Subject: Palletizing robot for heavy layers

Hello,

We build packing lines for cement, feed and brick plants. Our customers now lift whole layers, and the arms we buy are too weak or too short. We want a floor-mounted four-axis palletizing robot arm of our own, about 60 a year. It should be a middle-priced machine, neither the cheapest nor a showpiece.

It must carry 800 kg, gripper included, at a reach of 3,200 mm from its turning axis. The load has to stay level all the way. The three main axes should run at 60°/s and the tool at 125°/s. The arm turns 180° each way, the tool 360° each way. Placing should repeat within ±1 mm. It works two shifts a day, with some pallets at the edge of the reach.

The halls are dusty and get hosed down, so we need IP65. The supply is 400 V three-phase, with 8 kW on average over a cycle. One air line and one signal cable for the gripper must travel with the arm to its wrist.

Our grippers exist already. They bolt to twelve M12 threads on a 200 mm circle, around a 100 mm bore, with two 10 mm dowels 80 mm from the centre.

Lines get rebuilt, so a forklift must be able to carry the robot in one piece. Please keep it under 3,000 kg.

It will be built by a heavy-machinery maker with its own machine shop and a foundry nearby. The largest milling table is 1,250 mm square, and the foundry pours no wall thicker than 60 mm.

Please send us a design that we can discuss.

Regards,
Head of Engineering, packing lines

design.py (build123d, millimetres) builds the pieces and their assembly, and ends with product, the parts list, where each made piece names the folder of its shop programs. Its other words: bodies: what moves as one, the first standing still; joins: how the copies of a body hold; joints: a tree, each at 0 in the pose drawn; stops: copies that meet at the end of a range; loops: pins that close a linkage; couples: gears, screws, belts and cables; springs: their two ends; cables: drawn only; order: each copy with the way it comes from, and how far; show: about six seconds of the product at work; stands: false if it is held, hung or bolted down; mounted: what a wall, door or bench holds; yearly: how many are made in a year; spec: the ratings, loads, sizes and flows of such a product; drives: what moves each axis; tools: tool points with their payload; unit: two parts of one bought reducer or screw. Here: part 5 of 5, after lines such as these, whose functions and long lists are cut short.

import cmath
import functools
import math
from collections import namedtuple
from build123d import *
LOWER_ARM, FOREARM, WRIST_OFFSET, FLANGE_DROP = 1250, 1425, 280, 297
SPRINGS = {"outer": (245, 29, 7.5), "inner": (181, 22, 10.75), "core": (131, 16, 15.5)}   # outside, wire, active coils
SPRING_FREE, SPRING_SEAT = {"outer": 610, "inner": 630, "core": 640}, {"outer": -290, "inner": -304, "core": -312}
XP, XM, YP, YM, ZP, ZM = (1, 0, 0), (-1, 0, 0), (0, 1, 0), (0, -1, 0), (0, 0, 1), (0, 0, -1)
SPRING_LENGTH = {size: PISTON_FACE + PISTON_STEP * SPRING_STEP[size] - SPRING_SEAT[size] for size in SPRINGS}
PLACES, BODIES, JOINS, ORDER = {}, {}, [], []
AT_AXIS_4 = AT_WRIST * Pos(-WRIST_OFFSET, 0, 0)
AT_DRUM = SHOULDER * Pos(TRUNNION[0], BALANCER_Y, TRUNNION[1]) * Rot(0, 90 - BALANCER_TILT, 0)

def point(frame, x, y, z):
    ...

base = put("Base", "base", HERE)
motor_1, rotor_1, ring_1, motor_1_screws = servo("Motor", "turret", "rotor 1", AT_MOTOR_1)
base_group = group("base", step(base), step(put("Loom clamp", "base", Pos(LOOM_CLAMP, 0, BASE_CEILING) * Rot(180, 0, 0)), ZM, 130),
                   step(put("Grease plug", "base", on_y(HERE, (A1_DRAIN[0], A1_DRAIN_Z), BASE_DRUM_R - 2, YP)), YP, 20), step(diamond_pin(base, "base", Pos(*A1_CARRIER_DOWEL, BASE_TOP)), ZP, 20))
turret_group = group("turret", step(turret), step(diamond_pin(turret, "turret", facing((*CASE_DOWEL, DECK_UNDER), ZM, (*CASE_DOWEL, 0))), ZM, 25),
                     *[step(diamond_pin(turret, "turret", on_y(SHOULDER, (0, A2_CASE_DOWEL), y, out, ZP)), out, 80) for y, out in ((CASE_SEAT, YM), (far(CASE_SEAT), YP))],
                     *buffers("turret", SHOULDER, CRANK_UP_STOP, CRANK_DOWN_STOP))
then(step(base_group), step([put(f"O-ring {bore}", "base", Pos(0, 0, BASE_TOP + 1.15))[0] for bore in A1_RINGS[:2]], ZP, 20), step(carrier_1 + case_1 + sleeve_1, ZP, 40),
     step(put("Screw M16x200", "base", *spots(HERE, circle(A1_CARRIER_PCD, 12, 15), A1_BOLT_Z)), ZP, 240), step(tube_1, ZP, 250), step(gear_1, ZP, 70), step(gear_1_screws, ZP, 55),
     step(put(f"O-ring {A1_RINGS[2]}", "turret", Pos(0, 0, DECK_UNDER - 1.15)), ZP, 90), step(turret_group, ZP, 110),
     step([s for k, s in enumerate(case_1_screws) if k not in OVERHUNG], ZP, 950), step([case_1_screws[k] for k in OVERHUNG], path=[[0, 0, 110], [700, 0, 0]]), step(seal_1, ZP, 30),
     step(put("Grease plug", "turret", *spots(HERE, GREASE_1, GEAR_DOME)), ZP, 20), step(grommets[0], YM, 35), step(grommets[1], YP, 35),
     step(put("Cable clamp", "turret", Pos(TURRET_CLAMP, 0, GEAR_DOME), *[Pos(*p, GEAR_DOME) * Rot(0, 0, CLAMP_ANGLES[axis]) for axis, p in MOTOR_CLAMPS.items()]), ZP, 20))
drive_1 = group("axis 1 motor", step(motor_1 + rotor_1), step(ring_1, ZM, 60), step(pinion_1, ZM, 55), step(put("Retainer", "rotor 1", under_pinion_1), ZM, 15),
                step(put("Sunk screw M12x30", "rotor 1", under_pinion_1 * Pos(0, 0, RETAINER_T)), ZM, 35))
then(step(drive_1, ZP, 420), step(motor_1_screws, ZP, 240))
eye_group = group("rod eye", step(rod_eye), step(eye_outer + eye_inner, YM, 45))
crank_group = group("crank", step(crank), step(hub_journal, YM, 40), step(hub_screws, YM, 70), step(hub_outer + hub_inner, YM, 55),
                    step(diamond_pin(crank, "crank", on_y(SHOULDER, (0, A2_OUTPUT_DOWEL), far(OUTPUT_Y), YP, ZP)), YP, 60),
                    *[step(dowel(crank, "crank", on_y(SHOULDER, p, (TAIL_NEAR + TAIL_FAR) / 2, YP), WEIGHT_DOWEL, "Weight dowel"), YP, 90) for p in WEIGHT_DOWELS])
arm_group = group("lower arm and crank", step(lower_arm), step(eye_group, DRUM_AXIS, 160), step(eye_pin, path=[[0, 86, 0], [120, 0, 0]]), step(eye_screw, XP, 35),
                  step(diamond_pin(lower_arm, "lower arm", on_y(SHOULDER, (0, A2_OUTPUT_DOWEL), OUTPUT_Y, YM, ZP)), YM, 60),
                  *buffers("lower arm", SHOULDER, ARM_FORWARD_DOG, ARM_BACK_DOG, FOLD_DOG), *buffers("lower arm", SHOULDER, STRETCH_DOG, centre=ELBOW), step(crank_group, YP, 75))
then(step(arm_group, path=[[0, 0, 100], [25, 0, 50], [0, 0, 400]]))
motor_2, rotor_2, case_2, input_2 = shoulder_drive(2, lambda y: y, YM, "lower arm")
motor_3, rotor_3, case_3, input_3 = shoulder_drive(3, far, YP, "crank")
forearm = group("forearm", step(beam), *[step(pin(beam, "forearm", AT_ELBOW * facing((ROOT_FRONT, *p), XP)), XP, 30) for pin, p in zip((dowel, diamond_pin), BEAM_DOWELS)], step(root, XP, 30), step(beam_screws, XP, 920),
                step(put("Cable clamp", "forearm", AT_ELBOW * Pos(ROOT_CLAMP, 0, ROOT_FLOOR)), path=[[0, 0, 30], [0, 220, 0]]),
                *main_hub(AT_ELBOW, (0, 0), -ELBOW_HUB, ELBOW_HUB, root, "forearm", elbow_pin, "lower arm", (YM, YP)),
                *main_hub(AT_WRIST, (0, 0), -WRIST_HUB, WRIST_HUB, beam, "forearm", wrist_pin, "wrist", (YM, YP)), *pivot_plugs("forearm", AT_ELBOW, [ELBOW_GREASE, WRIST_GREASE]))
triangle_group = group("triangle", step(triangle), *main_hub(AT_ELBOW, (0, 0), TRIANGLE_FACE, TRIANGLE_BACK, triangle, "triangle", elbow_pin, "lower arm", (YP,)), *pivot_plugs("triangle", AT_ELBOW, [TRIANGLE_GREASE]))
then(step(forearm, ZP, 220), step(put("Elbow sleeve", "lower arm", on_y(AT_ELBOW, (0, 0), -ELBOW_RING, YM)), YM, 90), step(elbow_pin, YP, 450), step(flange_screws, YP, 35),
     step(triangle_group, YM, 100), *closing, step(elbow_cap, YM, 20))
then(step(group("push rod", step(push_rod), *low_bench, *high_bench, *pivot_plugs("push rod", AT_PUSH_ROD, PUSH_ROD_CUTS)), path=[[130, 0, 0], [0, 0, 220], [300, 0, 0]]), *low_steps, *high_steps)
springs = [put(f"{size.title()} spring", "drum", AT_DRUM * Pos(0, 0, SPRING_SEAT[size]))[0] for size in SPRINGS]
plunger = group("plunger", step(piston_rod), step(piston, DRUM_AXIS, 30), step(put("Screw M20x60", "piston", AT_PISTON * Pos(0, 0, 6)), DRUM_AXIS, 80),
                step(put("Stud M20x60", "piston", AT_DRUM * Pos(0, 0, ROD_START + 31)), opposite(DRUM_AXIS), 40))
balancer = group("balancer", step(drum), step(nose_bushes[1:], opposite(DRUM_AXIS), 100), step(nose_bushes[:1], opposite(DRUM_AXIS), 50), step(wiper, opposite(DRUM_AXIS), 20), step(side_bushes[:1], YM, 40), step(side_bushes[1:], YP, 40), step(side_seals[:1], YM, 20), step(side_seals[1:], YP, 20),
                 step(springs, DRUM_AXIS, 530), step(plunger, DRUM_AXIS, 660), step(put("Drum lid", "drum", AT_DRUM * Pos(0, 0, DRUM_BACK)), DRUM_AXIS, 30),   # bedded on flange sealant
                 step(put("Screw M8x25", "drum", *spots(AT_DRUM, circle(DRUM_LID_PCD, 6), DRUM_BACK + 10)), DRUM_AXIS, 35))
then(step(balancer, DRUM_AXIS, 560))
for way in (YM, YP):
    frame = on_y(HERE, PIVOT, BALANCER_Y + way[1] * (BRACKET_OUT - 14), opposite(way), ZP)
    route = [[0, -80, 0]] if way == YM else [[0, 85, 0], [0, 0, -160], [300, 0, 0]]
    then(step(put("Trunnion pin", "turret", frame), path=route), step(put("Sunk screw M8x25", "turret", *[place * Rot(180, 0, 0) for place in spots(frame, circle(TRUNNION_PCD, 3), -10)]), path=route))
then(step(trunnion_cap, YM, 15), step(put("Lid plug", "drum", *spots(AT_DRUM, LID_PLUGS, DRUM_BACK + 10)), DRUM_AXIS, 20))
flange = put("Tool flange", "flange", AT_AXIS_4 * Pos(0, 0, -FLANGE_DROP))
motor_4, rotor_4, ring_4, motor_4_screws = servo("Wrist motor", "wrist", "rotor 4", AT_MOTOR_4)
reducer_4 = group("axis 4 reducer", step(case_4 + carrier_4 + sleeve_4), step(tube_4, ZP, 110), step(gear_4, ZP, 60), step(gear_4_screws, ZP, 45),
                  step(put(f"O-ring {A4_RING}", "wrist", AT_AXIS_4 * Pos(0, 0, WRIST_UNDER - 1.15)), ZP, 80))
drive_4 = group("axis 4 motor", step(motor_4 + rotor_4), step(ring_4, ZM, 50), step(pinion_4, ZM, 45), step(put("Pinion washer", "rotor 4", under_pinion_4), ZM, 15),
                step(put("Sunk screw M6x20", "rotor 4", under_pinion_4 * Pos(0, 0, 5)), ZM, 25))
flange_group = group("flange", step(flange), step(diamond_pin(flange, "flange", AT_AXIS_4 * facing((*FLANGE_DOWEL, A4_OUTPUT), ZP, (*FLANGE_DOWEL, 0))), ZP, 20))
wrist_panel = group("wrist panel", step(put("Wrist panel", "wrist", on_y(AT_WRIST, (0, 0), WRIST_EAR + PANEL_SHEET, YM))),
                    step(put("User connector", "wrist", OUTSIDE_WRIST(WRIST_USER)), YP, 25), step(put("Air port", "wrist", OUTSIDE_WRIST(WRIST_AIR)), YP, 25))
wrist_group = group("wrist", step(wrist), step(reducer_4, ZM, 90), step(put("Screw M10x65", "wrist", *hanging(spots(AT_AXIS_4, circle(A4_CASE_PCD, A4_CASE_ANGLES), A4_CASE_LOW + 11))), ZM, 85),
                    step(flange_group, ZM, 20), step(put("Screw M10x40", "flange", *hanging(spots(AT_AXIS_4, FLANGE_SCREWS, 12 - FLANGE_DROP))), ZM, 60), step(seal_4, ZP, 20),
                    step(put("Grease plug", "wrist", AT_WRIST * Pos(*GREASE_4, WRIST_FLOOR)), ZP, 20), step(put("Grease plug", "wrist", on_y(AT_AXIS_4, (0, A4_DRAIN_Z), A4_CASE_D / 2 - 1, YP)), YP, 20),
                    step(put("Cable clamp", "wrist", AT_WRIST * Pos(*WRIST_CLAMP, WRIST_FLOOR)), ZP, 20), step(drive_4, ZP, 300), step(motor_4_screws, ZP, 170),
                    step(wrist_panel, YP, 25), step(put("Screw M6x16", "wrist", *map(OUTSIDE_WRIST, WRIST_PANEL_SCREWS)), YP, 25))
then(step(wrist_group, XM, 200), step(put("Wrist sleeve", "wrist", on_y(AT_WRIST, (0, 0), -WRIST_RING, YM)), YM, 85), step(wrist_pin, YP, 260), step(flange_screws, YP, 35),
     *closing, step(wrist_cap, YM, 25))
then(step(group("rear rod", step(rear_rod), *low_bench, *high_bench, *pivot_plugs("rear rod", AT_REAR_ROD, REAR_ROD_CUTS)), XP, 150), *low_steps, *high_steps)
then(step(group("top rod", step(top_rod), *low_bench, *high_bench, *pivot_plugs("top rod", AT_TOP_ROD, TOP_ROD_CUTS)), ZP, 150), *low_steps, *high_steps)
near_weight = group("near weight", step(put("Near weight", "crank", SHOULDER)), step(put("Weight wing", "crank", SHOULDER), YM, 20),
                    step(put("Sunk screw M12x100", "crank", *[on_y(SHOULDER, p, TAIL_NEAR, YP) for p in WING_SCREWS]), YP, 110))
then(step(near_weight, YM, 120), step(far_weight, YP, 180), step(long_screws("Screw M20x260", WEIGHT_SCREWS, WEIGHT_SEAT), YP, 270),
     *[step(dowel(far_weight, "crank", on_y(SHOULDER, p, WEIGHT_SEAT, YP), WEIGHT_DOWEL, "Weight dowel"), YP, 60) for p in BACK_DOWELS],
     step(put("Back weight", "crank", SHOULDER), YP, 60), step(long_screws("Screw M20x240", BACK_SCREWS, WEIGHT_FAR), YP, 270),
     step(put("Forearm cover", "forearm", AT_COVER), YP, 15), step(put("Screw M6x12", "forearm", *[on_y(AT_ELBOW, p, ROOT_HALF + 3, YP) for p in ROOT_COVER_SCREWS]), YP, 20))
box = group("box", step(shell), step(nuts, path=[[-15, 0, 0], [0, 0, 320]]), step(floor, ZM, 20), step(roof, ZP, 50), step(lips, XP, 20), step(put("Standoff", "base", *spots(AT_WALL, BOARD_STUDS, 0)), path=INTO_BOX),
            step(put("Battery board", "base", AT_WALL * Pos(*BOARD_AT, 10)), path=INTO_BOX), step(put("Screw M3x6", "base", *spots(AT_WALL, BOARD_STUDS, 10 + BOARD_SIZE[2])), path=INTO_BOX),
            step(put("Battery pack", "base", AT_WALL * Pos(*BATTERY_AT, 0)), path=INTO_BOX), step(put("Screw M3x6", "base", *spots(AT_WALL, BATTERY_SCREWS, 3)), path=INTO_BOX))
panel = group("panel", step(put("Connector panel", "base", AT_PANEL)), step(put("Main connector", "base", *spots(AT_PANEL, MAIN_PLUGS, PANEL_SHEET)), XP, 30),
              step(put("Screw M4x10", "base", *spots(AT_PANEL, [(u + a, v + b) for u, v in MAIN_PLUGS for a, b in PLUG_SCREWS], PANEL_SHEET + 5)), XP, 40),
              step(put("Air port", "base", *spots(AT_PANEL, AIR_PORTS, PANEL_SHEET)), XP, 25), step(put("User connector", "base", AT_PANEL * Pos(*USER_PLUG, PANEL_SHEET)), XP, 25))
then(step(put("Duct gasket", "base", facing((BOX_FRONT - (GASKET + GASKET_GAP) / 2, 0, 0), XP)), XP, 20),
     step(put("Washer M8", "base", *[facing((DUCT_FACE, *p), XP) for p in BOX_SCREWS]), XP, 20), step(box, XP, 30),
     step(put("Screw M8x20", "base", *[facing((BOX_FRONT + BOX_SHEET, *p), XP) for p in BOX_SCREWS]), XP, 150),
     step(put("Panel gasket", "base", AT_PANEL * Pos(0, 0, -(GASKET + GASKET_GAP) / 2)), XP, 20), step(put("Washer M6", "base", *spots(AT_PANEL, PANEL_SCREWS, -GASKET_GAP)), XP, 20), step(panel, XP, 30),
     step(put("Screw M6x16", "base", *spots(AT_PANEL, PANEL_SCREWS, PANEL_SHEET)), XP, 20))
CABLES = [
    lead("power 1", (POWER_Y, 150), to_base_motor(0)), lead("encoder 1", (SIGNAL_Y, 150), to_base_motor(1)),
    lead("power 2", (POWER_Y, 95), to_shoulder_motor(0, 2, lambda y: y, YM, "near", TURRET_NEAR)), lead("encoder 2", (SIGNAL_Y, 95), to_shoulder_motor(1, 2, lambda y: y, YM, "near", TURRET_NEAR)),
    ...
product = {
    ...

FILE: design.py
    # At rest with 800 kg, axis 2 holds just under 7 kN m at most (5.8 at full reach, where the balancer takes 9.6 of 15.4), and axis 3 holds 6.3 (4.9 the other way when empty).
    # The bearing of axis 1 then carries a tilt of 31 kN m, of the 44 allowed.
    "drives": [   # the lower of the reducer's rating and motor x ratio x 0.8
        {"joint": "axis 1", "by": motor_1[:1] + rotor_1, "rated": 7320, "peak": 18100, "speed": 60, "brake": True},
        {"joint": "axis 2", "by": motor_2[:1] + rotor_2, "rated": 7000, "peak": 17500, "speed": 60, "brake": True},
        {"joint": "axis 3", "by": motor_3[:1] + rotor_3, "rated": 7000, "peak": 17500, "speed": 60, "brake": True},
        {"joint": "axis 4", "by": motor_4[:1] + rotor_4, "rated": 870, "peak": 2450, "speed": 125, "brake": True}],
    "tools": [{"on": flange[0], "at": point(AT_AXIS_4, 0, 0, -FLANGE_DROP), "payload_kg": 800}],
    "springs": [{"copy": copy, "from": ["drum", point(AT_DRUM, 0, 0, SPRING_SEAT[size])], "to": ["piston", point(AT_DRUM, 0, 0, SPRING_SEAT[size] + SPRING_LENGTH[size])]} for copy, size in zip(springs, SPRINGS)],
    "cables": CABLES,
    "order": ORDER,
    "show": [
        {"move": {"axis 2": -48, "axis 3": -52}, "seconds": 1.4}, {"move": {"axis 2": -8, "axis 3": 4}, "seconds": 1.2},
        {"move": {"axis 1": 100, "axis 4": 180}, "seconds": 1.8}, {"move": {"axis 2": -62, "axis 3": -62}, "seconds": 1.3},
        {"move": {"axis 2": 12, "axis 3": -10}, "seconds": 1.4}, {"move": {"axis 1": 0, "axis 2": 0, "axis 3": 0, "axis 4": 0}, "seconds": 1.8}],
    "stands": False, "mounted": base,
    "spec": {"grams": 2629000, "volts": 400, "watts": 8000, "ip": 65, "mates": [[flange[0], "PCD 200"]], "loads": [{"on": flange[0], "newtons": 7850, "way": list(ZM)}]},
}
